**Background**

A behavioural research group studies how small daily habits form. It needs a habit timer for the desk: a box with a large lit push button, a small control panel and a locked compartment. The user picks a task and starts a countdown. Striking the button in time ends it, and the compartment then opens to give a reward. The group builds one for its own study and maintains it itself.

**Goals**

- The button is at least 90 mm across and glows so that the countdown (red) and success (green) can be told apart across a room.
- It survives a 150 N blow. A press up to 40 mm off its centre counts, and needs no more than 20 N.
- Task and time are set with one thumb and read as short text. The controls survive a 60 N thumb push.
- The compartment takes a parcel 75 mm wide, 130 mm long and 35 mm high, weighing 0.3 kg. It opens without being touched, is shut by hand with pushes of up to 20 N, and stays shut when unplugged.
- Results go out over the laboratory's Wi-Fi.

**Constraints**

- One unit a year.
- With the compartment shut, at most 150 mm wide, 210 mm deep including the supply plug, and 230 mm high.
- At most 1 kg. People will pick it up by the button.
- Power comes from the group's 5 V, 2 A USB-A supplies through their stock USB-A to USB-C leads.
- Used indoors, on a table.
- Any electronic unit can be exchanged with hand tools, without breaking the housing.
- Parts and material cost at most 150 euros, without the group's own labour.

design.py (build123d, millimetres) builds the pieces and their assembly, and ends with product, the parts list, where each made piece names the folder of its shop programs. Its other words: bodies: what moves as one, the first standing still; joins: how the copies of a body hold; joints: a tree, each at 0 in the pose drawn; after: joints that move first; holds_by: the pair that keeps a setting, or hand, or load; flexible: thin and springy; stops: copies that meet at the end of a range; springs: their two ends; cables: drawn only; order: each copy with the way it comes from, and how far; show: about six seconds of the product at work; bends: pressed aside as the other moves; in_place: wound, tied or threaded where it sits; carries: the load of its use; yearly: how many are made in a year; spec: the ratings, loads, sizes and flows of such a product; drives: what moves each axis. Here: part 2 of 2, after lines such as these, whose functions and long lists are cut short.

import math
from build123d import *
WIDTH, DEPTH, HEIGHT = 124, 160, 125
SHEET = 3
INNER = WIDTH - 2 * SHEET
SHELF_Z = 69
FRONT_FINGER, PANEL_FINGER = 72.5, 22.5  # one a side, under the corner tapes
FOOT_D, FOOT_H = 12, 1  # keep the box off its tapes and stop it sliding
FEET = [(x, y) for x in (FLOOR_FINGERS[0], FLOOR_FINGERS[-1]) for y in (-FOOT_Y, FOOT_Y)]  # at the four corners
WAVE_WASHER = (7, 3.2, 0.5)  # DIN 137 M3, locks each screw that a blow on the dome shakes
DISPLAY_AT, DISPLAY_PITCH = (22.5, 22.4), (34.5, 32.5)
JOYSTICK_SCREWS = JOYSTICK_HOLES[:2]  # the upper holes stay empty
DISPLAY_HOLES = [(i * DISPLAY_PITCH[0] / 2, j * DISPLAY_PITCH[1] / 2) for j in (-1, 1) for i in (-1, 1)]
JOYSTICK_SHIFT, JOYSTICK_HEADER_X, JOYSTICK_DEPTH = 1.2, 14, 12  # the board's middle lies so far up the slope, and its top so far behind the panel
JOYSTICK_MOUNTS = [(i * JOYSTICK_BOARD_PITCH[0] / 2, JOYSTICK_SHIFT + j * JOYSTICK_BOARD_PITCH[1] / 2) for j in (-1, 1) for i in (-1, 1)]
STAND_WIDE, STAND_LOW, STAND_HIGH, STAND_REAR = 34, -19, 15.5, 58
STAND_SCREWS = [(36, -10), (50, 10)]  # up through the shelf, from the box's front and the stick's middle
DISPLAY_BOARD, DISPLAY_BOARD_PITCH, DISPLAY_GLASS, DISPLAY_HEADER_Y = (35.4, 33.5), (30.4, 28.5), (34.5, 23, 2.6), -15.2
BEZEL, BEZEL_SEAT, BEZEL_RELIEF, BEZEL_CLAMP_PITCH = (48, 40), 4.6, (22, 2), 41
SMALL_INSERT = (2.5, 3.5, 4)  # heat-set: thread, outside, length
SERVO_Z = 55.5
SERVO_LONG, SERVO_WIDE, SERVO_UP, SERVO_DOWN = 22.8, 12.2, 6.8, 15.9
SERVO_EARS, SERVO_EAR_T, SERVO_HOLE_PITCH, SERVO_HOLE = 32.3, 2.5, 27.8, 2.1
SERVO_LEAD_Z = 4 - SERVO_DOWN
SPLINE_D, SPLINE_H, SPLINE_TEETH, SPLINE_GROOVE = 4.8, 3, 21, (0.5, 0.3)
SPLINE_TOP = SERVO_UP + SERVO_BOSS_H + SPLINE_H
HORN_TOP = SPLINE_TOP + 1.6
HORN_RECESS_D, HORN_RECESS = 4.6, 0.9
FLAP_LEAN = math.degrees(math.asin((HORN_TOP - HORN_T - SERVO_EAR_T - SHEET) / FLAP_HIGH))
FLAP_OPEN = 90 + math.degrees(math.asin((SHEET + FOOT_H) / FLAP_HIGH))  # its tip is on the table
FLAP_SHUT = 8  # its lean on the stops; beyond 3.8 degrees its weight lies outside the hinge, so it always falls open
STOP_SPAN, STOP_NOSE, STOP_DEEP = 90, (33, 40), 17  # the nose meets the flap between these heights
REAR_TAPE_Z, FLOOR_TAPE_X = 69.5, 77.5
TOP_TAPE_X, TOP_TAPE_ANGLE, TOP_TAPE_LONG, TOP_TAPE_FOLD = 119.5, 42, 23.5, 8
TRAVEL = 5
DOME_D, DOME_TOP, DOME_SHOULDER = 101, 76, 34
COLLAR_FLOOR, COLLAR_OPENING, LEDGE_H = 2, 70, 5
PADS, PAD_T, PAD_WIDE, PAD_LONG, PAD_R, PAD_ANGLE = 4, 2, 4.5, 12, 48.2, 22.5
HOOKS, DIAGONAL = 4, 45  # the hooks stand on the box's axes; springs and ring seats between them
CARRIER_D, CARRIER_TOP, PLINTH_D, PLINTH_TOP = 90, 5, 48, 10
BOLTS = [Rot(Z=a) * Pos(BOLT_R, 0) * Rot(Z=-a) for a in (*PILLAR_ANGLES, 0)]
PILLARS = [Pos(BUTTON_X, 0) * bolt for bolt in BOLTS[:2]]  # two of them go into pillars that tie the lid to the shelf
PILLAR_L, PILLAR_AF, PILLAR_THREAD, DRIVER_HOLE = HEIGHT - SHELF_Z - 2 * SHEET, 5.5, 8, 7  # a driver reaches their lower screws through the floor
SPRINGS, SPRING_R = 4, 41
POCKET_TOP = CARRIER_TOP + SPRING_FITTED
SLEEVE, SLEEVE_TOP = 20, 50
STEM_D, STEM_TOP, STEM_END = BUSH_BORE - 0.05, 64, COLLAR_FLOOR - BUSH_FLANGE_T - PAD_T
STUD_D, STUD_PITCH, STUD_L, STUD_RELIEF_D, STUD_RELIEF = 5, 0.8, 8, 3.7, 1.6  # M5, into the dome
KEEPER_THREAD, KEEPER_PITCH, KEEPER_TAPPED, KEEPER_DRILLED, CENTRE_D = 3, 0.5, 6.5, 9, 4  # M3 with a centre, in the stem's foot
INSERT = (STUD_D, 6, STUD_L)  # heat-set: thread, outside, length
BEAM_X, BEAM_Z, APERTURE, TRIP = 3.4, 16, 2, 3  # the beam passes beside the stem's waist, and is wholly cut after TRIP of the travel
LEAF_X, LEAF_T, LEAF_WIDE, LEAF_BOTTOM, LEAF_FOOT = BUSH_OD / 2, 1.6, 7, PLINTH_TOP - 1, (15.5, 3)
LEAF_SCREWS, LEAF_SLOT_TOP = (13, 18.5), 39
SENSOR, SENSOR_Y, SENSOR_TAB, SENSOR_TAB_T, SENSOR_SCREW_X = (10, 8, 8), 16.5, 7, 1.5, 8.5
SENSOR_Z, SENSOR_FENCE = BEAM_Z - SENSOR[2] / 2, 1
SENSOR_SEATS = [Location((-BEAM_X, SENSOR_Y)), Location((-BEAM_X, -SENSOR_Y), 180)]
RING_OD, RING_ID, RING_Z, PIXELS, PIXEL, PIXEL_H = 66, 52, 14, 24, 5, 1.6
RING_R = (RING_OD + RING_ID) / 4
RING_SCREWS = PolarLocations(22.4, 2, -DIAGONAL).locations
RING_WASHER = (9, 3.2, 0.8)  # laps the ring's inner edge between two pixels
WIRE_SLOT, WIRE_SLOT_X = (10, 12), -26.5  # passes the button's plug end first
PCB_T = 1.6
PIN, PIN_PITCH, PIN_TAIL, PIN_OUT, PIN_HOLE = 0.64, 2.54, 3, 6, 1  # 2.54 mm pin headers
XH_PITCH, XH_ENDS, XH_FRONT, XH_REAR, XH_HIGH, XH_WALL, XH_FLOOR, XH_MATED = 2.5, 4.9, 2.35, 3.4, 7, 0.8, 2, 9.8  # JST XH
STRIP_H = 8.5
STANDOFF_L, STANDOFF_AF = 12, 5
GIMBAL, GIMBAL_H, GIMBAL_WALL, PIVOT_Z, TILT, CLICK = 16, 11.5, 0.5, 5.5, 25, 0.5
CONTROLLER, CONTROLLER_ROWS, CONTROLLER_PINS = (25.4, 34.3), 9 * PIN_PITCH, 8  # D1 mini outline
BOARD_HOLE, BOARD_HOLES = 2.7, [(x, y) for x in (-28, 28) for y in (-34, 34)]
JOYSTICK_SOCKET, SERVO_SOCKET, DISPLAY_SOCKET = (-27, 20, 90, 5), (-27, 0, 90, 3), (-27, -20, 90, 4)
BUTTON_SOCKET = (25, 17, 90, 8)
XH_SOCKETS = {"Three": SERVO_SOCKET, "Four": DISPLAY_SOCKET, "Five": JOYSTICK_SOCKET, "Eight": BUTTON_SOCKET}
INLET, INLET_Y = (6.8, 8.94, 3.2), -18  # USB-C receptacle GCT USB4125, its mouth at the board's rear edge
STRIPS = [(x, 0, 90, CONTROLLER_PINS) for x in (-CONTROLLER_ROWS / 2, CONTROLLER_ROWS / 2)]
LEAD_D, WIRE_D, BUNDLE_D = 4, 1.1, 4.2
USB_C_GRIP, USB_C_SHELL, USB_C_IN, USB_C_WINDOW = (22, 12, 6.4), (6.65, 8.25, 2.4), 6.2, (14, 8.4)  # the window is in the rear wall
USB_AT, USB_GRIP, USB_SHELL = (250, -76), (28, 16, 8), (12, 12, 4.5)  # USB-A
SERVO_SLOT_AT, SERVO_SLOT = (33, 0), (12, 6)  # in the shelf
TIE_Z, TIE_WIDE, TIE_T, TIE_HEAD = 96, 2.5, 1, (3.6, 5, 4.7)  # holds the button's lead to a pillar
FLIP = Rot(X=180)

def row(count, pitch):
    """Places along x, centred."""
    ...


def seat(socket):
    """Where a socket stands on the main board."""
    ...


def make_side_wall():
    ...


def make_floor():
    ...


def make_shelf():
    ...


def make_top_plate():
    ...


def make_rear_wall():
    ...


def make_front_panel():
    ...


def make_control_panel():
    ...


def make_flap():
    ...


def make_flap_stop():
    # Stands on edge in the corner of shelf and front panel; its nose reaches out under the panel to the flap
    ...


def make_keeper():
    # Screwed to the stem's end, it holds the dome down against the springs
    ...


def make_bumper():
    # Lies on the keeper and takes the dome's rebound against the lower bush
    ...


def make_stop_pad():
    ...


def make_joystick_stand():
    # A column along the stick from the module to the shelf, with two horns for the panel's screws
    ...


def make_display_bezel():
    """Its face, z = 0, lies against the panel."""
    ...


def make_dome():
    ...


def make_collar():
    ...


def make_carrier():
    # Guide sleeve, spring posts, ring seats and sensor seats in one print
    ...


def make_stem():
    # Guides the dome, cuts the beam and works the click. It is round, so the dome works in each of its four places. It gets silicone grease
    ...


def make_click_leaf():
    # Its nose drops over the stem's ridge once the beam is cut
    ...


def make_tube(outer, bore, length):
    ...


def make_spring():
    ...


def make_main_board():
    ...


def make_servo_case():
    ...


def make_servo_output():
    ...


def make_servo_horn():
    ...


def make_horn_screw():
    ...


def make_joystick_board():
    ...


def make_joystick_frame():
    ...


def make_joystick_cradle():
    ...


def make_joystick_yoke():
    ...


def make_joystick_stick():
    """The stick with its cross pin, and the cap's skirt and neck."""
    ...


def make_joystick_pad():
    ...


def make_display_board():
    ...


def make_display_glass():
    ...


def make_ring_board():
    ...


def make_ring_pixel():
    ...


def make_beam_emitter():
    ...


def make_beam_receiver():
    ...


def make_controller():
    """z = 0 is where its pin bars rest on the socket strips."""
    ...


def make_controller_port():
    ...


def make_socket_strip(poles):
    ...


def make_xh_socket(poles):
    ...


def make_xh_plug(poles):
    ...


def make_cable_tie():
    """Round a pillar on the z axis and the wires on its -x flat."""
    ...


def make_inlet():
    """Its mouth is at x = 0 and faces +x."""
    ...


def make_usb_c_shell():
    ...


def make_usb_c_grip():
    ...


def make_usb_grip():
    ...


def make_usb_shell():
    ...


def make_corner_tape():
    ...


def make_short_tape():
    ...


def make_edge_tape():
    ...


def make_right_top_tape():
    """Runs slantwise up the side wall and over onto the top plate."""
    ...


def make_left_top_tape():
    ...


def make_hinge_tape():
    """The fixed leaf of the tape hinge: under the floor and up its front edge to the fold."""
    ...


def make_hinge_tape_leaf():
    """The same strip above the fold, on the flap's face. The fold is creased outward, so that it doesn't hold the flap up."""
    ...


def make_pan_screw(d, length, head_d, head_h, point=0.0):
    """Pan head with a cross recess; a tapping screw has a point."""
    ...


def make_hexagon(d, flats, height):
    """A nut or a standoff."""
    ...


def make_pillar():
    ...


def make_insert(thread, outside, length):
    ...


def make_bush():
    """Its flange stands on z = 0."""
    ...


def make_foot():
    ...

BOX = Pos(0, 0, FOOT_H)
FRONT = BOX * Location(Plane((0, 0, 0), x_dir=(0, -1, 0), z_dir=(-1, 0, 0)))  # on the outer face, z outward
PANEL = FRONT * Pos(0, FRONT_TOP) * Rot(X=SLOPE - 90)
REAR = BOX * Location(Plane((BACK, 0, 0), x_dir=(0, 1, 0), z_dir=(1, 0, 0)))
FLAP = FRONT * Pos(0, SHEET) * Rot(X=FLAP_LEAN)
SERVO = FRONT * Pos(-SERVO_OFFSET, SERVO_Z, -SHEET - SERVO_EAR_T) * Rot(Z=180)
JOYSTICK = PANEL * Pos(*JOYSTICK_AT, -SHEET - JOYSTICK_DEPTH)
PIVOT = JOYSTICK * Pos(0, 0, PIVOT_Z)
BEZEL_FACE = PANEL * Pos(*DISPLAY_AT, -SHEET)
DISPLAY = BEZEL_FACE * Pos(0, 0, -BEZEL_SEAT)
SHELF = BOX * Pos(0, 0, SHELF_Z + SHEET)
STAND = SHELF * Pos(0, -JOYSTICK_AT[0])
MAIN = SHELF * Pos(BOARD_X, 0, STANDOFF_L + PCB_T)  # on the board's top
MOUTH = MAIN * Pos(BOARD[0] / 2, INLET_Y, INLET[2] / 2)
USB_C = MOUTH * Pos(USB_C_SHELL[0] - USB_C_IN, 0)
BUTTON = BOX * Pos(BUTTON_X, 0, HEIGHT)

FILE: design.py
EMITTER, RECEIVER = [BUTTON * place * Pos(0, 0, SENSOR_Z) for place in SENSOR_SEATS]
COLLAR_SCREWS = [BUTTON * bolt * Pos(0, 0, CARRIER_TOP) for bolt in BOLTS]
STEM_SCREW = BUTTON * Pos(0, 0, STEM_END - SHEET) * FLIP
RING_CLAMPS = [BUTTON * Pos(0, 0, RING_Z + PCB_T) * place for place in RING_SCREWS]
DISPLAY_CLAMPS = [DISPLAY * Pos(u, 0, -PCB_T) * FLIP for u, _ in row(2, BEZEL_CLAMP_PITCH)]
USB = Pos(*USB_AT, USB_GRIP[2] / 2) * Rot(Z=180)

if __name__ == "__main__":
    side_wall, flap_stop, stop_pad, spring = make_side_wall(), make_flap_stop(), make_stop_pad(), make_spring()
    corner_tape, short_tape, edge_tape = make_corner_tape(), make_short_tape(), make_edge_tape()
    foot, small_insert, pixel, bush = make_foot(), make_insert(*SMALL_INSERT), make_ring_pixel(), make_bush()
    wave_washer, ring_washer, ring_screw = make_tube(*WAVE_WASHER), make_tube(*RING_WASHER), make_pan_screw(2.9, 9.5, 5.5, 2.4, point=2.3)
    servo_screw, servo_nut = make_pan_screw(2, 8, 4, 1.6), make_hexagon(2, 4, 1.6)
    board_screw, standoff_screw = [make_pan_screw(2.5, length, 5, 2.1) for length in (6, 8)]
    stem_screw, collar_screw = [make_pan_screw(3, length, 5.6, 2.4) for length in (8, 14)]
    tapping_screw, mount_screw = make_pan_screw(2.2, 6.5, 4.2, 1.8, point=1.8), make_pan_screw(2.5, 8, 4.8, 2.1, point=2)
    standoff, pillar = make_hexagon(2.5, STANDOFF_AF, STANDOFF_L), make_pillar()
    assembly = Compound(children=[
        BOX * make_floor(),  # Floor-1
        BOX * Pos(0, -INNER / 2) * Rot(X=90) * side_wall,  # Side wall-1
        BOX * Pos(0, WIDTH / 2) * Rot(X=90) * side_wall,  # Side wall-2
        SHELF * Pos(0, 0, -SHEET) * make_shelf(),  # Shelf-1
        BOX * Pos(0, 0, HEIGHT - SHEET) * make_top_plate(),  # Top plate-1
        REAR * make_rear_wall(),  # Rear wall-1
        FRONT * Pos(0, 0, -SHEET) * make_front_panel(),  # Front panel-1
        PANEL * Pos(0, 0, -SHEET) * make_control_panel(),  # Control panel-1
        FLAP * Pos(0, 0, -SHEET) * make_flap(),  # Flap-1
        *[BOX * Pos(0, y + SHEET / 2) * Rot(X=90) * flap_stop for y, _ in row(2, STOP_SPAN)],  # Flap stop
        *[BOX * Pos(x, y) * foot for x, y in FEET],  # Foot
        BOX * make_hinge_tape(),  # Hinge tape-1
        FLAP * make_hinge_tape_leaf(),  # Hinge tape leaf-1
        BOX * Pos(0, -WIDTH / 2, FRONT_FINGER) * corner_tape,  # Corner tape-1
        PANEL * Pos(WIDTH / 2, PANEL_FINGER) * Rot(X=90) * Rot(Z=180) * corner_tape,  # Corner tape-2
        BOX * Pos(0, WIDTH / 2, FRONT_FINGER) * Rot(Z=-90) * short_tape,  # Short tape-1
        PANEL * Pos(-WIDTH / 2, PANEL_FINGER) * Rot(X=-90) * short_tape,  # Short tape-2
        BOX * Pos(DEPTH, -WIDTH / 2, REAR_TAPE_Z) * Rot(Y=180) * edge_tape,  # Edge tape-1
        BOX * Pos(DEPTH, WIDTH / 2, REAR_TAPE_Z) * Rot(Z=180) * edge_tape,  # Edge tape-2
        BOX * Pos(FLOOR_TAPE_X, -WIDTH / 2) * Rot(Z=90) * Rot(X=90) * edge_tape,  # Edge tape-3
        BOX * Pos(FLOOR_TAPE_X, WIDTH / 2) * Rot(Z=-90) * Rot(X=90) * edge_tape,  # Edge tape-4
        BOX * Pos(TOP_TAPE_X, -WIDTH / 2, HEIGHT) * make_right_top_tape(),  # Right top tape-1
        BOX * Pos(TOP_TAPE_X, WIDTH / 2, HEIGHT) * make_left_top_tape(),  # Left top tape-1
        SERVO * make_servo_case(),  # Servo case-1
        SERVO * make_servo_output(),  # Servo output-1
        SERVO * make_servo_horn(),  # Servo horn-1
        SERVO * Pos(0, 0, HORN_TOP - HORN_RECESS) * make_horn_screw(),  # Horn screw-1
        *[FRONT * Pos(u, SERVO_Z) * servo_screw for u, _ in row(2, SERVO_HOLE_PITCH)],  # Servo screw
        *[FRONT * Pos(u, SERVO_Z, -SHEET - SERVO_EAR_T) * FLIP * Rot(Z=30) * servo_nut for u, _ in row(2, SERVO_HOLE_PITCH)],  # Servo nut
        JOYSTICK * make_joystick_board(),  # Joystick board-1
        JOYSTICK * make_joystick_frame(),  # Joystick frame-1
        JOYSTICK * make_joystick_cradle(),  # Joystick cradle-1
        PIVOT * make_joystick_yoke(),  # Joystick yoke-1
        PIVOT * make_joystick_stick(),  # Joystick stick-1
        PIVOT * make_joystick_pad(),  # Joystick pad-1
        STAND * make_joystick_stand(),  # Joystick stand-1
        *[STAND * Pos(*hole, -SHEET) * FLIP * mount_screw for hole in STAND_SCREWS],  # Mount screw
        *[JOYSTICK * Pos(*hole) * mount_screw for hole in JOYSTICK_MOUNTS],  # Mount screw
        *[JOYSTICK * Pos(*hole, JOYSTICK_DEPTH + SHEET) * mount_screw for hole in JOYSTICK_SCREWS],  # Mount screw
        DISPLAY * make_display_board(),  # Display board-1
        DISPLAY * make_display_glass(),  # Display glass-1
        BEZEL_FACE * make_display_bezel(),  # Display bezel-1
        *[BEZEL_FACE * Pos(*hole) * small_insert for hole in DISPLAY_HOLES],  # Bezel insert
        *[BEZEL_FACE * Pos(*hole, SHEET) * board_screw for hole in DISPLAY_HOLES],  # Display screw
        BUTTON * make_collar(),  # Collar-1
        BUTTON * make_carrier(),  # Carrier-1
        BUTTON * make_dome(),  # Dome-1
        BUTTON * make_stem(),  # Stem-1
        BUTTON * Pos(0, 0, STEM_END) * make_bumper(),  # Bumper-1
        BUTTON * Pos(0, 0, STEM_END - SHEET) * make_keeper(),  # Keeper-1
        BUTTON * make_click_leaf(),  # Click leaf-1
        *[BUTTON * Pos(0, 0, CARRIER_TOP) * post * spring for post in PolarLocations(SPRING_R, SPRINGS, DIAGONAL)],  # Spring
        *[BUTTON * Pos(0, 0, LEDGE_H) * place * stop_pad for place in PolarLocations(PAD_R, PADS, PAD_ANGLE)],  # Stop pad
        *[BUTTON * end * bush for end in (Pos(0, 0, COLLAR_FLOOR) * FLIP, Pos(0, 0, SLEEVE_TOP))],  # Guide bush
        BUTTON * Pos(0, 0, STEM_TOP) * FLIP * make_insert(*INSERT),  # Insert-1
        *[face * wave_washer for face in (*COLLAR_SCREWS, STEM_SCREW)],  # Wave washer
        *[face * Pos(0, 0, WAVE_WASHER[2]) * collar_screw for face in COLLAR_SCREWS],  # Collar screw
        STEM_SCREW * Pos(0, 0, WAVE_WASHER[2]) * stem_screw,  # Stem screw-1
        BUTTON * BOLTS[2] * Pos(0, 0, -SHEET) * FLIP * make_hexagon(3, 5.5, 2.4),  # Collar nut-1
        *[SHELF * place * pillar for place in PILLARS],  # Pillar
        *[SHELF * place * Pos(0, 0, -SHEET) * FLIP * stem_screw for place in PILLARS],  # Pillar screw
        BOX * PILLARS[0] * Pos(0, 0, TIE_Z) * make_cable_tie(),  # Cable tie-1
        BUTTON * Pos(0, 0, RING_Z) * make_ring_board(),  # Ring board-1
        *[BUTTON * Pos(0, 0, RING_Z + PCB_T) * place * pixel for place in PolarLocations(RING_R, PIXELS, 180 / PIXELS)],  # Ring LED
        EMITTER * make_beam_emitter(),  # Beam emitter-1
        RECEIVER * make_beam_receiver(),  # Beam receiver-1
        *[BUTTON * Pos(x, 0, LEAF_BOTTOM + LEAF_FOOT[1]) * mount_screw for x in LEAF_SCREWS],  # Mount screw
        *[sensor * Pos(SENSOR_SCREW_X, 0, SENSOR_TAB_T) * tapping_screw for sensor in (EMITTER, RECEIVER)],  # Tapping screw
        *[face * Pos(0, 0, RING_WASHER[2]) * tapping_screw for face in DISPLAY_CLAMPS],  # Tapping screw
        *[face * ring_washer for face in RING_CLAMPS + DISPLAY_CLAMPS],  # Ring washer
        *[face * Pos(0, 0, RING_WASHER[2]) * ring_screw for face in RING_CLAMPS],  # Ring screw
        MAIN * Pos(0, 0, -PCB_T) * make_main_board(),  # Main board-1
        *[MAIN * Pos(*hole, -PCB_T - STANDOFF_L) * standoff for hole in BOARD_HOLES],  # Standoff
        *[MAIN * Pos(*hole, -PCB_T - STANDOFF_L - SHEET) * FLIP * standoff_screw for hole in BOARD_HOLES],  # Standoff screw
        *[MAIN * Pos(*hole) * board_screw for hole in BOARD_HOLES],  # Board screw
        *[MAIN * seat(strip) * make_socket_strip(CONTROLLER_PINS) for strip in STRIPS],  # Socket strip
        MAIN * Pos(0, 0, STRIP_H) * make_controller(),  # Controller-1
        MAIN * Pos(0, 0, STRIP_H) * make_controller_port(),  # Controller port-1
        MAIN * seat(SERVO_SOCKET) * make_xh_socket(SERVO_SOCKET[3]),  # Three-pole socket-1
        MAIN * seat(SERVO_SOCKET) * make_xh_plug(SERVO_SOCKET[3]),  # Three-pole plug-1
        MAIN * seat(DISPLAY_SOCKET) * make_xh_socket(DISPLAY_SOCKET[3]),  # Four-pole socket-1
        MAIN * seat(DISPLAY_SOCKET) * make_xh_plug(DISPLAY_SOCKET[3]),  # Four-pole plug-1
        MAIN * seat(JOYSTICK_SOCKET) * make_xh_socket(JOYSTICK_SOCKET[3]),  # Five-pole socket-1
        MAIN * seat(JOYSTICK_SOCKET) * make_xh_plug(JOYSTICK_SOCKET[3]),  # Five-pole plug-1
        MAIN * seat(BUTTON_SOCKET) * make_xh_socket(BUTTON_SOCKET[3]),  # Eight-pole socket-1
        MAIN * seat(BUTTON_SOCKET) * make_xh_plug(BUTTON_SOCKET[3]),  # Eight-pole plug-1
        MOUTH * make_inlet(),  # USB-C socket-1
        USB_C * make_usb_c_shell(),  # USB-C shell-1
        USB_C * make_usb_c_grip(),  # USB-C grip-1
        USB * make_usb_grip(),  # USB grip-1
        USB * make_usb_shell(),  # USB shell-1
    ])


def point(place, x=0.0, y=0.0, z=0.0):
    """A group's point in the product's frame."""
    return list((place * Pos(x, y, z)).position)


def way(place, x, y, z):
    """A group's direction in the product's frame."""
    return list((place * Pos(x, y, z)).position - place.position)


def copies(name, first, last):
    return [f"{name}-{k}" for k in range(first, last + 1)]


def put(names, side=(0, 0, 1), travel=30):
    return {"put": [names] if isinstance(names, str) else names, "from": list(side), "travel": travel}


def loom(colours, *stations):
    """Wires side by side. A station is the middle of the row, its heading, and the step from one wire to the next."""
    return [{"d": WIRE_D, "finish": f"{colour} plastic",
             "through": [["frame", list(Vector(*middle) + Vector(*step) * k), list(Vector(*heading).normalized())] for middle, heading, step in stations]}
            for colour, (k, _) in zip(colours, row(len(colours), 1))]


def on_plug(socket, along=0.0, up=0.0):
    return point(MAIN * seat(socket), along, 0, XH_MATED + up)


UP, DOWN, AFT, FORE, LEFT, RIGHT = (0, 0, 1), (0, 0, -1), (1, 0, 0), (-1, 0, 0), (0, 1, 0), (0, -1, 0)
OUT, IN = way(PANEL, 0, 0, 1), way(PANEL, 0, 0, -1)
FLAT = WIRE_D + 0.1  # pitch of wires that lie together
ACROSS, STACKED = (0, FLAT, 0), (0, 0, FLAT)
BEND = 5  # radius of the wires' loops
LOOP = 10  # radius of the button lead's loops
WAVE_LOW, WAVE_HIGH = 80, 102  # where the slack to the board's front sockets turns
LANE_Y = 50  # the button lead's slack lies here on the shelf, beside the board


def into(socket):
    """The last stations of a loom: along the shelf, up in front of the board, and over into its plug."""
    x, y, z = on_plug(socket)
    return [((x - 3 * BEND, y, WAVE_LOW), AFT, ACROSS), ((x - 2 * BEND, y, WAVE_LOW + BEND), UP, ACROSS), ((x - 2 * BEND, y, WAVE_HIGH), UP, ACROSS),
            ((x - BEND, y, WAVE_HIGH + BEND), AFT, (0, 1.3 * FLAT, 0)), ((x, y, WAVE_HIGH), DOWN, (0, 1.6 * FLAT, 0)), ((x, y, z), DOWN, (0, XH_PITCH, 0))]


def sensor_loom(colours, sensor, side):
    """From a sensor's top, round the sleeve, and down inside the ring through the slot."""
    x, y = WIRE_SLOT_X + 3, side * 3
    return loom(colours, (point(sensor, z=SENSOR[2]), UP, ACROSS),
                (point(BUTTON, -SLEEVE / 2 - 4, side * SLEEVE / 2, BEAM_Z + 12), (-0.8, -0.6 * side, 0), (-0.6 * side * FLAT, 0.8 * FLAT, 0)),
                (point(BUTTON, x, y, BEAM_Z + 2), DOWN, ACROSS), (point(BUTTON, x, y, -SHEET), DOWN, ACROSS))


def button_lead():
    """The wires of receiver, ring and emitter as one bundle with one plug. It is tied to a pillar, and from there it is 200 long, so that the lid can lie beside the box."""
    wires = [*sensor_loom(("white", "black", "red"), RECEIVER, -1),
             *loom(("red", "green", "black"), *[(point(BUTTON, -RING_R, 0, z), DOWN, ACROSS) for z in (RING_Z, -SHEET)]),
             *sensor_loom(("red", "black"), EMITTER, 1)]
    x0, _, z0 = point(BUTTON, WIRE_SLOT_X, 0, -SHEET - 8)
    x1, y1, low = point(SHELF * PILLARS[0], -(PILLAR_AF + BUNDLE_D) / 2, 0, 3)
    x2, y2, z2 = on_plug(BUTTON_SOCKET, up=LOOP)
    tie = point(BOX, z=TIE_Z)[2]
    stations = [((x0, 0, z0), DOWN), ((x0, 8, z0 - 8), LEFT), ((x1, y1 - 8, z0 - 8), LEFT), ((x1, y1, tie + 2), DOWN), ((x1, y1, tie - 6), DOWN),
                ((x1 + 2, LANE_Y - 4, low + 3), (0.5, 0.7, -0.5)), ((x1 + 2 * LOOP, LANE_Y, low), AFT), ((x2 - LOOP, LANE_Y, low), AFT),
                ((x2, LANE_Y, low + LOOP), UP), ((x2, LANE_Y, z2), UP), ((x2, LANE_Y - LOOP, z2 + LOOP), RIGHT), ((x2, y2 + LOOP, z2 + LOOP), RIGHT), ((x2, y2, z2), DOWN)]
    lay, last = Vector(0, -(BUNDLE_D - WIRE_D) / 2, 0), Vector(DOWN)
    for middle, heading in stations:
        heading = Vector(heading).normalized()
        if last.cross(heading).length:
            lay = lay.rotate(Axis((0, 0, 0), last.cross(heading)), last.get_angle(heading))
        for k, wire in enumerate(wires):
            wire["through"].append(["frame", list(Vector(middle) + lay.rotate(Axis((0, 0, 0), heading), 360 * k / len(wires))), list(heading)])
        last = heading
    for wire, (along, _) in zip(wires, row(len(wires), XH_PITCH)):
        wire["through"].append(["frame", on_plug(BUTTON_SOCKET, along), list(DOWN)])
    return wires


PIN_TIP = PIN_PITCH + PIN_OUT
ACRYLIC = {"material": "acrylic", "finish": "#2c3032 plastic"}
TAPE = {"material": "PVC", "finish": "#121212 rubber", "flexible": True}
SERVO_UNIT = "hobby servo micro 9 g, plastic gears, 0.15 N m, 5 V 0.7 A"
JOYSTICK_UNIT = "thumb joystick module KY-023, board 34 x 26, two 10 kohm potentiometers, centring spring and push switch, 3.3 V"
DISPLAY_UNIT = "OLED display module 1.3 inch SH1106, 128 x 64, board 35.4 x 33.5, I2C, 3.3 V 20 mA"
RING_UNIT = "LED ring, 24 addressable RGB pixels, 66 x 52, 5 V, 0.3 A in one colour"
CONTROLLER_UNIT = "Wi-Fi controller module ESP32-C3, D1 mini outline, 5 V 0.25 A"
USB_UNIT = "USB plug, USB-A, moulded on a 4 mm cable, 5 V 2 A"
USB_C_UNIT = "USB plug, USB-C, moulded on a 4 mm cable, 5 V 3 A"  # the two plugs are the ends of one stock lead
XH_PAIRS = [(f"{name}-pole socket-1", f"{name}-pole plug-1") for name in XH_SOCKETS]
SOLDERED = [socket for socket, _ in XH_PAIRS] + ["USB-C socket-1", *copies("Socket strip", 1, 2)]

product = {
    "name": "Habit timer",
    "yearly": 1,
    "pieces": {
        "Side wall": {"folder": "side_wall", **ACRYLIC},
        "Floor": {"folder": "floor", **ACRYLIC},
        "Shelf": {"folder": "shelf", **ACRYLIC},
        "Top plate": {"folder": "top_plate", **ACRYLIC},
        "Rear wall": {"folder": "rear_wall", **ACRYLIC},
        "Front panel": {"folder": "front_panel", **ACRYLIC},
        "Control panel": {"folder": "control_panel", **ACRYLIC},
        "Flap": {"folder": "flap", **ACRYLIC},
        "Flap stop": {"folder": "flap_stop", **ACRYLIC},
        "Keeper": {"folder": "keeper", **ACRYLIC},
        "Dome": {"folder": "dome", "material": "PLA", "finish": "white plastic"},
        "Collar": {"folder": "collar", "material": "PLA", "finish": "white plastic"},
        "Carrier": {"folder": "carrier", "material": "PETG", "finish": "black plastic"},  # the lit ring is too warm for PLA
        "Stem": {"folder": "stem", "material": "stainless steel 303", "finish": "stainless steel",
                 "threads": [{"male": True, "d": STUD_D, "pitch": STUD_PITCH, "from": [0, 0, STEM_TOP + STUD_L], "to": [0, 0, STEM_TOP + STUD_RELIEF]},
                             {"male": False, "d": KEEPER_THREAD, "pitch": KEEPER_PITCH, "from": [0, 0, STEM_END], "to": [0, 0, STEM_END + KEEPER_TAPPED]}]},
        "Joystick stand": {"folder": "joystick_stand", "material": "PLA", "finish": "black plastic"},
        "Display bezel": {"folder": "display_bezel", "material": "PLA", "finish": "black plastic"},
        "Click leaf": {"folder": "click_leaf", "material": "PETG", "finish": "white plastic", "flexible": True},
        "Spring": {"folder": "spring", "material": "spring steel", "finish": "steel"},
        "Stop pad": {"folder": "stop_pad", "material": "rubber", "finish": "black rubber"},
        "Bumper": {"folder": "bumper", "material": "rubber", "finish": "black rubber"},
        "Main board": {"folder": "main_board", "material": "FR4", "finish": "green plastic"},
        "Servo case": {"bought": SERVO_UNIT, "material": "PC", "finish": "#3554c4 plastic", "grams": 8.2},
        "Servo output": {"bought": SERVO_UNIT, "material": "acetal (POM)", "finish": "white plastic", "grams": 0.3,
                         "threads": [{"male": False, "d": 2, "pitch": 0.4, "from": [0, 0, SPLINE_TOP], "to": [0, 0, SPLINE_TOP - SPLINE_H - 1.5]}]},
        "Servo horn": {"bought": "single-arm horn for a 4.8 mm spline of 21 teeth, 16 long", "material": "acetal (POM)", "finish": "white plastic", "grams": 0.4},
        "Horn screw": {"bought": "horn screw M2 x 4, low pan head", "material": "steel", "finish": "zinc steel", "grams": 0.1,
                       "threads": [{"male": True, "d": 2, "pitch": 0.4, "from": [0, 0, 0], "to": [0, 0, -4]}]},
        "Joystick board": {"bought": JOYSTICK_UNIT, "material": "FR4", "finish": "black plastic", "grams": 5},
        "Joystick frame": {"bought": JOYSTICK_UNIT, "material": "steel", "finish": "nickel", "grams": 2.5},
        "Joystick cradle": {"bought": JOYSTICK_UNIT, "material": "acetal (POM)", "finish": "white plastic", "grams": 0.8},
        "Joystick yoke": {"bought": JOYSTICK_UNIT, "material": "acetal (POM)", "finish": "white plastic", "grams": 0.4},
        "Joystick stick": {"bought": JOYSTICK_UNIT, "material": "ABS", "finish": "#1c1c1e plastic", "grams": 1.4},
        "Joystick pad": {"bought": JOYSTICK_UNIT, "material": "ABS", "finish": "#4c4f50 plastic", "grams": 1.2},
        "Display board": {"bought": DISPLAY_UNIT, "material": "FR4", "finish": "#16306e plastic", "grams": 4.5},
        "Display glass": {"bought": DISPLAY_UNIT, "material": "glass", "finish": "#2d4a47 plastic", "grams": 3.5},
        "Ring board": {"bought": RING_UNIT, "material": "FR4", "finish": "black plastic", "grams": 4},
        "Ring LED": {"bought": RING_UNIT, "material": "PA6", "finish": "white plastic", "grams": 0.1},
        "Beam emitter": {"bought": "infrared break-beam emitter, 3 mm lens, 5 V 20 mA", "material": "ABS", "finish": "black plastic", "grams": 1.5},
        "Beam receiver": {"bought": "infrared break-beam sensor, 3 mm lens, open collector, 3.3 V", "material": "ABS", "finish": "black plastic", "grams": 1.5},
        "Controller": {"bought": CONTROLLER_UNIT, "material": "FR4", "finish": "#16306e plastic", "grams": 4},
        "Controller port": {"bought": CONTROLLER_UNIT, "material": "steel", "finish": "nickel", "grams": 0.4},
        "Socket strip": {"bought": "socket strip 1x8, 2.54 mm pitch, 8.5 mm high, 3 A", "material": "PBT-GF30", "finish": "black plastic", "grams": 0.4},
        **{f"{name}-pole {part}": {"bought": f"JST XH {kind}, {socket[3]} poles, 3 A", "material": "PA6", "finish": "white plastic", "grams": 0.1 * socket[3]}
           for name, socket in XH_SOCKETS.items() for part, kind in (("socket", "board socket"), ("plug", "crimp plug"))},
        "USB-C socket": {"bought": "USB-C board socket GCT USB4125, 6 pins, power only, 3 A", "material": "stainless steel 304", "finish": "nickel", "grams": 0.6},
        "USB-C shell": {"bought": USB_C_UNIT, "material": "stainless steel 304", "finish": "nickel", "grams": 0.3},
        "USB-C grip": {"bought": USB_C_UNIT, "material": "PVC", "finish": "white plastic", "grams": 3},
        "USB grip": {"bought": USB_UNIT, "material": "PVC", "finish": "white plastic", "grams": 5.5},
        "USB shell": {"bought": USB_UNIT, "material": "stainless steel 304", "finish": "nickel", "grams": 1.3},
        "Cable tie": {"bought": "cable tie 2.5 x 100, nylon, 80 N", "material": "PA6", "finish": "natural white nylon", "grams": 0.3, "flexible": True},
        "Guide bush": {"bought": "flanged plain bush 10 x 12 x 7, flange 18, plastic", "material": "filled pa6 with solid lubricant", "finish": "dark grey plastic", "grams": 0.56},
        **{name: {"bought": "cloth adhesive tape, 48 wide, folded as a hinge", "material": "fabric", "finish": "#686962 plastic", "grams": 0.7, "flexible": True}
           for name in ("Hinge tape", "Hinge tape leaf")},
        **{name: {"bought": f"PVC adhesive tape, {size}", "grams": 0.2, **TAPE}
           for name, size in (("Corner tape", "35 long"), ("Short tape", "28 long"), ("Edge tape", "44 long"), ("Right top tape", "cut aslant, right"), ("Left top tape", "cut aslant, left"))},
        "Foot": {"bought": "FOOT 12x1"},
        "Standoff": {"bought": "hexagon standoff M2.5 x 12, female-female, 5 across flats, brass", "material": "brass", "finish": "brass", "grams": 1.8,
                     "threads": [{"male": False, "d": 2.5, "pitch": 0.45, "from": [0, 0, z], "to": [0, 0, STANDOFF_L / 2]} for z in (0, STANDOFF_L)]},
        "Pillar": {"bought": "hexagon standoff M3 x 50, female-female, 5.5 across flats, brass", "material": "brass", "finish": "brass", "grams": 10.4,
                   "threads": [{"male": False, "d": 3, "pitch": 0.5, "from": [0, 0, a], "to": [0, 0, b]} for a, b in ((0, PILLAR_THREAD), (PILLAR_L, PILLAR_L - PILLAR_THREAD))]},
        # The M2 and M2.5 threads, the stem's stud and the pillars' upper screws get a thread locker that is safe on acrylic
        "Servo screw": {"bought": "ISO7045 M2x8"},
        "Servo nut": {"bought": "ISO4032 M2"},
        "Board screw": {"bought": "ISO7045 M2.5x6"},
        "Standoff screw": {"bought": "ISO7045 M2.5x8"},
        "Display screw": {"bought": "ISO7045 M2.5x6"},
        "Stem screw": {"bought": "ISO7045 M3x8"},
        "Pillar screw": {"bought": "ISO7045 M3x8"},
        "Collar screw": {"bought": "ISO7045 M3x14"},
        "Collar nut": {"bought": "ISO4032 M3"},
        "Wave washer": {"bought": "DIN137 M3"},
        "Insert": {"bought": "INSERT M5x8"},
        "Bezel insert": {"bought": "INSERT M2.5x4"},
        "Tapping screw": {"bought": "TAPPING 2.2x6.5"},
        "Mount screw": {"bought": "TAPPING 2.5x8"},
        "Ring screw": {"bought": "TAPPING 2.9x9.5"},
        "Ring washer": {"bought": "plastic washer M3, 3.2 x 9 x 0.8, wide, nylon", "material": "PA6", "finish": "natural white nylon", "grams": 0.05},
    },
    "bodies": {
        "frame": ["Floor-1"],
        "dome": ["Dome-1", "Stem-1", "Bumper-1", "Keeper-1", "Insert-1", "Wave washer-4", "Stem screw-1"],
        "horn": ["Servo output-1", "Servo horn-1", "Horn screw-1"],
        "flap": ["Flap-1", "Hinge tape leaf-1"],
        "cradle": ["Joystick cradle-1"],
        "yoke": ["Joystick yoke-1"],
        "stick": ["Joystick stick-1", "Joystick pad-1"],
    },
    "joins": [
        *[[panel, wall, "glue"] for panel in ("Floor-1", "Shelf-1", "Front panel-1", "Rear wall-1") for wall in copies("Side wall", 1, 2)],
        *[["Rear wall-1", panel, "glue"] for panel in ("Floor-1", "Shelf-1")],
        *[[stop, panel, "glue"] for stop in copies("Flap stop", 1, 2) for panel in ("Shelf-1", "Front panel-1")],
        ["Bumper-1", "Keeper-1", "glue"],
        *[[foot, "Floor-1", "glue"] for foot in copies("Foot", 1, 4)],
        *[[pad, "Collar-1", "glue"] for pad in copies("Stop pad", 1, PADS)],
        *[[tape, piece, "glue"] for tape, wall, panel in (
            ("Corner tape-1", "Side wall-1", "Front panel-1"), ("Short tape-1", "Side wall-2", "Front panel-1"),
            ("Corner tape-2", "Side wall-1", "Control panel-1"), ("Short tape-2", "Side wall-2", "Control panel-1"),
            ("Edge tape-1", "Side wall-1", "Rear wall-1"), ("Edge tape-2", "Side wall-2", "Rear wall-1"),
            ("Edge tape-3", "Side wall-1", "Floor-1"), ("Edge tape-4", "Side wall-2", "Floor-1"),
            ("Right top tape-1", "Side wall-1", "Top plate-1"), ("Left top tape-1", "Side wall-2", "Top plate-1")) for piece in (wall, panel)],
        ["Hinge tape-1", "Floor-1", "glue"], ["Hinge tape leaf-1", "Flap-1", "glue"],
        # The inserts are knurled and melted in with a hot tip
        ["Insert-1", "Dome-1", "press"], *[[insert, "Display bezel-1", "press"] for insert in copies("Bezel insert", 1, 4)],
        *[[bush, "Carrier-1", "press"] for bush in copies("Guide bush", 1, 2)],
        ["Cable tie-1", "Pillar-1", "tie"],
        ["Display glass-1", "Display board-1", "glue"],  # by the module's maker
        *[[part, "Main board-1", "solder"] for part in SOLDERED],
        *[[pixel, "Ring board-1", "solder"] for pixel in copies("Ring LED", 1, PIXELS)],
        # Plugs and controller hold by their sprung contacts and pull off by hand
        *[[plug, socket, "press"] for socket, plug in XH_PAIRS],
        *[["Controller-1", strip, "press"] for strip in copies("Socket strip", 1, 2)],
        ["USB-C shell-1", "USB-C socket-1", "press"],
        ["Servo horn-1", "Servo output-1", "press"],  # a push fit on the spline, held by the horn screw
        ["Dome-1", "Collar-1", "snap"],  # the hooks snap into grooves and slide there; the keeper takes rebound and pull
    ],
    "joints": [
        {"name": "button", "type": "slide", "on": "frame", "moves": "dome", "at": point(BUTTON, z=SLEEVE_TOP), "axis": UP, "range": [-TRAVEL, 0]},
        {"name": "latch", "type": "hinge", "on": "frame", "moves": "horn", "at": point(SERVO, z=SPLINE_TOP), "axis": FORE, "range": [-90, 90]},
        {"name": "flap", "type": "hinge", "on": "frame", "moves": "flap", "at": point(FLAP), "axis": RIGHT, "range": [FLAP_SHUT - FLAP_LEAN, FLAP_OPEN - FLAP_LEAN],
         "after": {"latch": 90}, "holds_by": "hand"},
        # The module's own springs bring these three back to rest when the thumb lets go
        {"name": "joystick click", "type": "slide", "on": "frame", "moves": "cradle", "at": point(PIVOT), "axis": OUT, "range": [-CLICK, 0], "holds_by": "hand"},
        {"name": "joystick across", "type": "hinge", "on": "cradle", "moves": "yoke", "at": point(PIVOT), "axis": way(PIVOT, 0, 1, 0), "range": [-TILT, TILT], "holds_by": "hand"},
        {"name": "joystick along", "type": "hinge", "on": "yoke", "moves": "stick", "at": point(PIVOT), "axis": way(PIVOT, 1, 0, 0), "range": [-TILT, TILT], "holds_by": "hand"},
    ],
    "stops": [
        {"joint": "button", "at": 0, "between": ["Bumper-1", "Guide bush-1"]},
        {"joint": "button", "at": 0, "between": ["Dome-1", "Collar-1"]},  # the hooks touch there too
        {"joint": "button", "at": -TRAVEL, "between": ["Dome-1", "Stop pad-1"]},
        {"joint": "flap", "at": FLAP_SHUT - FLAP_LEAN, "between": ["Flap-1", "Flap stop-1"]},
        {"joint": "joystick click", "at": 0, "between": ["Joystick cradle-1", "Joystick frame-1"]},
        {"joint": "joystick click", "at": -CLICK, "between": ["Joystick cradle-1", "Joystick board-1"]},
    ],
    "springs": [{"copy": f"Spring-{k + 1}", "from": ["frame", point(BUTTON * post, z=CARRIER_TOP)], "to": ["dome", point(BUTTON * post, z=POCKET_TOP)]}
                for k, post in enumerate(PolarLocations(SPRING_R, SPRINGS, DIAGONAL))],
    "bends": [["Click leaf-1", "Stem-1"]],
    "drives": [{"joint": "latch", "by": ["Servo case-1", "Servo output-1"], "rated": 0.05, "peak": 0.15, "speed": 500, "brake": False}],

    # 5 V rail: from a USB supply, 5.1 V 2 A, by the white lead to the USB-C socket J1, then through the resettable fuse F1. Pulling the lead is the stop.
    #   Servo, 0.7 A stalled: its own driver, pulsed by the controller; three wires, crimped into a keyed plug, from J2, with the reservoir C1 beside it.
    #   LED ring, 0.3 A in red or green and 0.7 A at most in a flash: data through the buffer U1 and 330 ohm; three wires from J3, poles 4 to 6.
    #   Beam emitter, 20 mA: two wires from J3, poles 7 and 8. Controller A1, 0.25 A: through the diode D1.
    # 3.3 V rail: from the controller's regulator, 25 mA drawn.
    #   Joystick: two analogue inputs and a pulled-up switch input; five wires from J4, soldered to the module's pins and sleeved.
    #   Display: I2C; four wires from J5, soldered likewise. Beam receiver: a pulled-up input; three wires from J3, poles 1 to 3.
    "cables": [
        {"d": LEAD_D, "finish": "white plastic", "through": [["frame", middle, list(heading)] for middle, heading in (
            (point(USB), AFT),
            (point(USB, -36, -24, 2), LEFT),
            (point(BOX, 272, -28, 30), (-0.6, 0.15, 0.78)),
            (point(BOX, 226, INLET_Y - 2, 65), (-0.88, 0.05, 0.47)),
            (point(USB_C, USB_C_GRIP[0]), FORE))]},
        *loom(("brown", "red", "orange"),
              (point(SERVO, SERVO_WIDE / 2, 0, SERVO_LEAD_Z), LEFT, STACKED),
              (point(BOX, 25, 19, SERVO_Z), AFT, STACKED),
              (point(BOX, SERVO_SLOT_AT[0], 11, SERVO_Z), RIGHT, STACKED),
              (point(BOX, *SERVO_SLOT_AT, SHELF_Z - 3), UP, ACROSS),
              (point(SHELF, *SERVO_SLOT_AT, 1), UP, ACROSS),
              ((SERVO_SLOT_AT[0] + 6, SERVO_SLOT_AT[1], WAVE_LOW), AFT, ACROSS), *into(SERVO_SOCKET)),
        *loom(("black", "red", "yellow", "green", "blue"),
              (point(JOYSTICK, JOYSTICK_HEADER_X + PIN_TIP, JOYSTICK_SHIFT, PIN_PITCH / 2), RIGHT, way(PANEL, 0, PIN_PITCH, 0)),
              (point(JOYSTICK, JOYSTICK_HEADER_X + PIN_TIP + BEND, JOYSTICK_SHIFT, -BEND), IN, way(PANEL, 0, FLAT, 0)),
              (point(SHELF, STAND_REAR, 6, 13), AFT, ACROSS), *into(JOYSTICK_SOCKET)),
        *loom(("black", "red", "yellow", "blue"),  # with a wave of slack, for lifting the panel over the stick
              (point(DISPLAY, 0, DISPLAY_HEADER_Y, -PCB_T - PIN_TIP), IN, (0, PIN_PITCH, 0)),
              *[((x, -DISPLAY_AT[0], z), AFT, ACROSS) for x, z in ((32, WAVE_LOW), (57, WAVE_HIGH + BEND))], *into(DISPLAY_SOCKET)),
        *button_lead(),
    ],
    "order": [
        {"group": "board", "steps": [put("Main board-1"), put(SOLDERED), put(["Controller-1", "Controller port-1"])]},
        {"group": "shelf", "steps": [
            put("Shelf-1"), put(copies("Flap stop", 1, 2), DOWN), put(copies("Standoff", 1, 4)), put(copies("Standoff screw", 1, 4), DOWN),
            put("Joystick stand-1"), put(copies("Mount screw", 1, 2), DOWN),
            put([f"Joystick {part}-1" for part in ("board", "frame", "cradle", "yoke", "stick", "pad")], OUT), put(copies("Mount screw", 3, 6), OUT, 40),
            put("@board"), put(copies("Board screw", 1, 4))]},
        {"group": "front", "steps": [
            put("Front panel-1"), put(["Servo case-1", "Servo output-1"], AFT), put(copies("Servo screw", 1, 2), FORE), put(copies("Servo nut", 1, 2), AFT)]},
        {"group": "controls", "steps": [
            put("Display bezel-1"), put(copies("Bezel insert", 1, 4), OUT), put(["Display board-1", "Display glass-1"], IN),
            put(copies("Ring washer", 3, 4), IN), put(copies("Tapping screw", 3, 4), IN), put("Control panel-1", OUT), put(copies("Display screw", 1, 4), OUT)]},
        {"group": "carrier", "steps": [
            put("Carrier-1"), put("Guide bush-1", DOWN), put("Guide bush-2"),
            {"put": ["Click leaf-1"], "path": [[0, 0, 1.5], [50, 0, 0]]}, put(copies("Mount screw", 9, 10), UP, 60),
            put(["Beam emitter-1", "Beam receiver-1"], UP, 60), put(copies("Tapping screw", 1, 2), UP, 60),
            put(["Ring board-1", *copies("Ring LED", 1, PIXELS)], UP, 60), put(copies("Ring washer", 1, 2), UP, 60), put(copies("Ring screw", 1, 2), UP, 60)]},
        {"group": "dome", "steps": [put("Dome-1"), put("Insert-1", DOWN, 70), put("Stem-1", DOWN, 70)]},
        {"group": "box", "steps": [
            put("Floor-1"), put(copies("Foot", 1, 4), DOWN, 10), put("Side wall-2", LEFT), put("@shelf", RIGHT, 130), put("Side wall-1", RIGHT),
            put("@front", FORE, 40), put("Rear wall-1", AFT), put("@controls", OUT, 50), put(copies("Mount screw", 7, 8), OUT),
            put([plug for _, plug in XH_PAIRS], UP, 40)]},  # the button's plug goes in while the finished lid lies beside the open box
        put("Top plate-1"), put("Collar-1"), put(copies("Stop pad", 1, PADS)), put("@carrier", UP, 40),
        put(copies("Wave washer", 1, 3), UP, 60), put(copies("Collar screw", 1, 3), UP, 60), put([*copies("Pillar", 1, 2), "Collar nut-1"], DOWN),
        {"put": ["Cable tie-1"], "in_place": "tied"}, put(copies("Spring", 1, SPRINGS), UP, 60), put("@dome", UP, 60),
        put("Bumper-1", DOWN), put("Keeper-1", DOWN), put("Wave washer-4", DOWN), put("Stem screw-1", DOWN),
        put("@box", DOWN, 60), put(copies("Pillar screw", 1, 2), DOWN, 85), put(["USB-C shell-1", "USB-C grip-1"], AFT), put(["USB grip-1", "USB shell-1"]),
        put("Corner tape-1", (-1, -1, 0)), put("Short tape-1", (-1, 1, 0)), put("Corner tape-2", way(PANEL, 1, 0, 1)), put("Short tape-2", way(PANEL, -1, 0, 1)),
        put("Edge tape-1", (1, -1, 0)), put("Edge tape-2", (1, 1, 0)), put("Edge tape-3", (0, -1, -1)), put("Edge tape-4", (0, 1, -1)),
        put("Right top tape-1", RIGHT), put("Left top tape-1", LEFT),
        put("Flap-1", FORE), put(["Hinge tape-1", "Hinge tape leaf-1"], (-1, 0, -1)), put("Servo horn-1", FORE), put("Horn screw-1", FORE),
    ],
    "show": [
        {"move": {"joystick along": 22}, "seconds": 0.35},
        {"move": {"joystick along": 0, "joystick across": 22}, "seconds": 0.45},
        {"move": {"joystick across": 0}, "seconds": 0.3},
        {"move": {"joystick click": -CLICK}, "seconds": 0.15},
        {"move": {"joystick click": 0}, "seconds": 0.15},
        {"light": True, "seconds": 0.5},
        {"move": {"button": -TRAVEL}, "seconds": 0.35},
        {"move": {"button": 0}, "seconds": 0.35},
        {"move": {"latch": 90}, "seconds": 0.6},
        {"move": {"flap": FLAP_OPEN - FLAP_LEAN}, "seconds": 1.1},
        {"move": {"flap": FLAP_SHUT - FLAP_LEAN}, "seconds": 1.1},
        {"move": {"latch": 0}, "seconds": 0.5},
        {"move": {"flap": 0}, "seconds": 0.2},
    ],
    "carries": [{"on": ["Dome-1"], "newtons": 150, "at": point(BUTTON, z=DOME_TOP)}, {"on": ["Floor-1"], "newtons": 3}],
    "spec": {"grams": 680,
             "size": [None, None, FOOT_H + HEIGHT + DOME_TOP], "volts": 5, "watts": 9,
             "loads": [{"joint": "button", "newtons": 150}, {"on": "Joystick board-1", "newtons": 60, "way": IN, "at": point(JOYSTICK)}]},
}
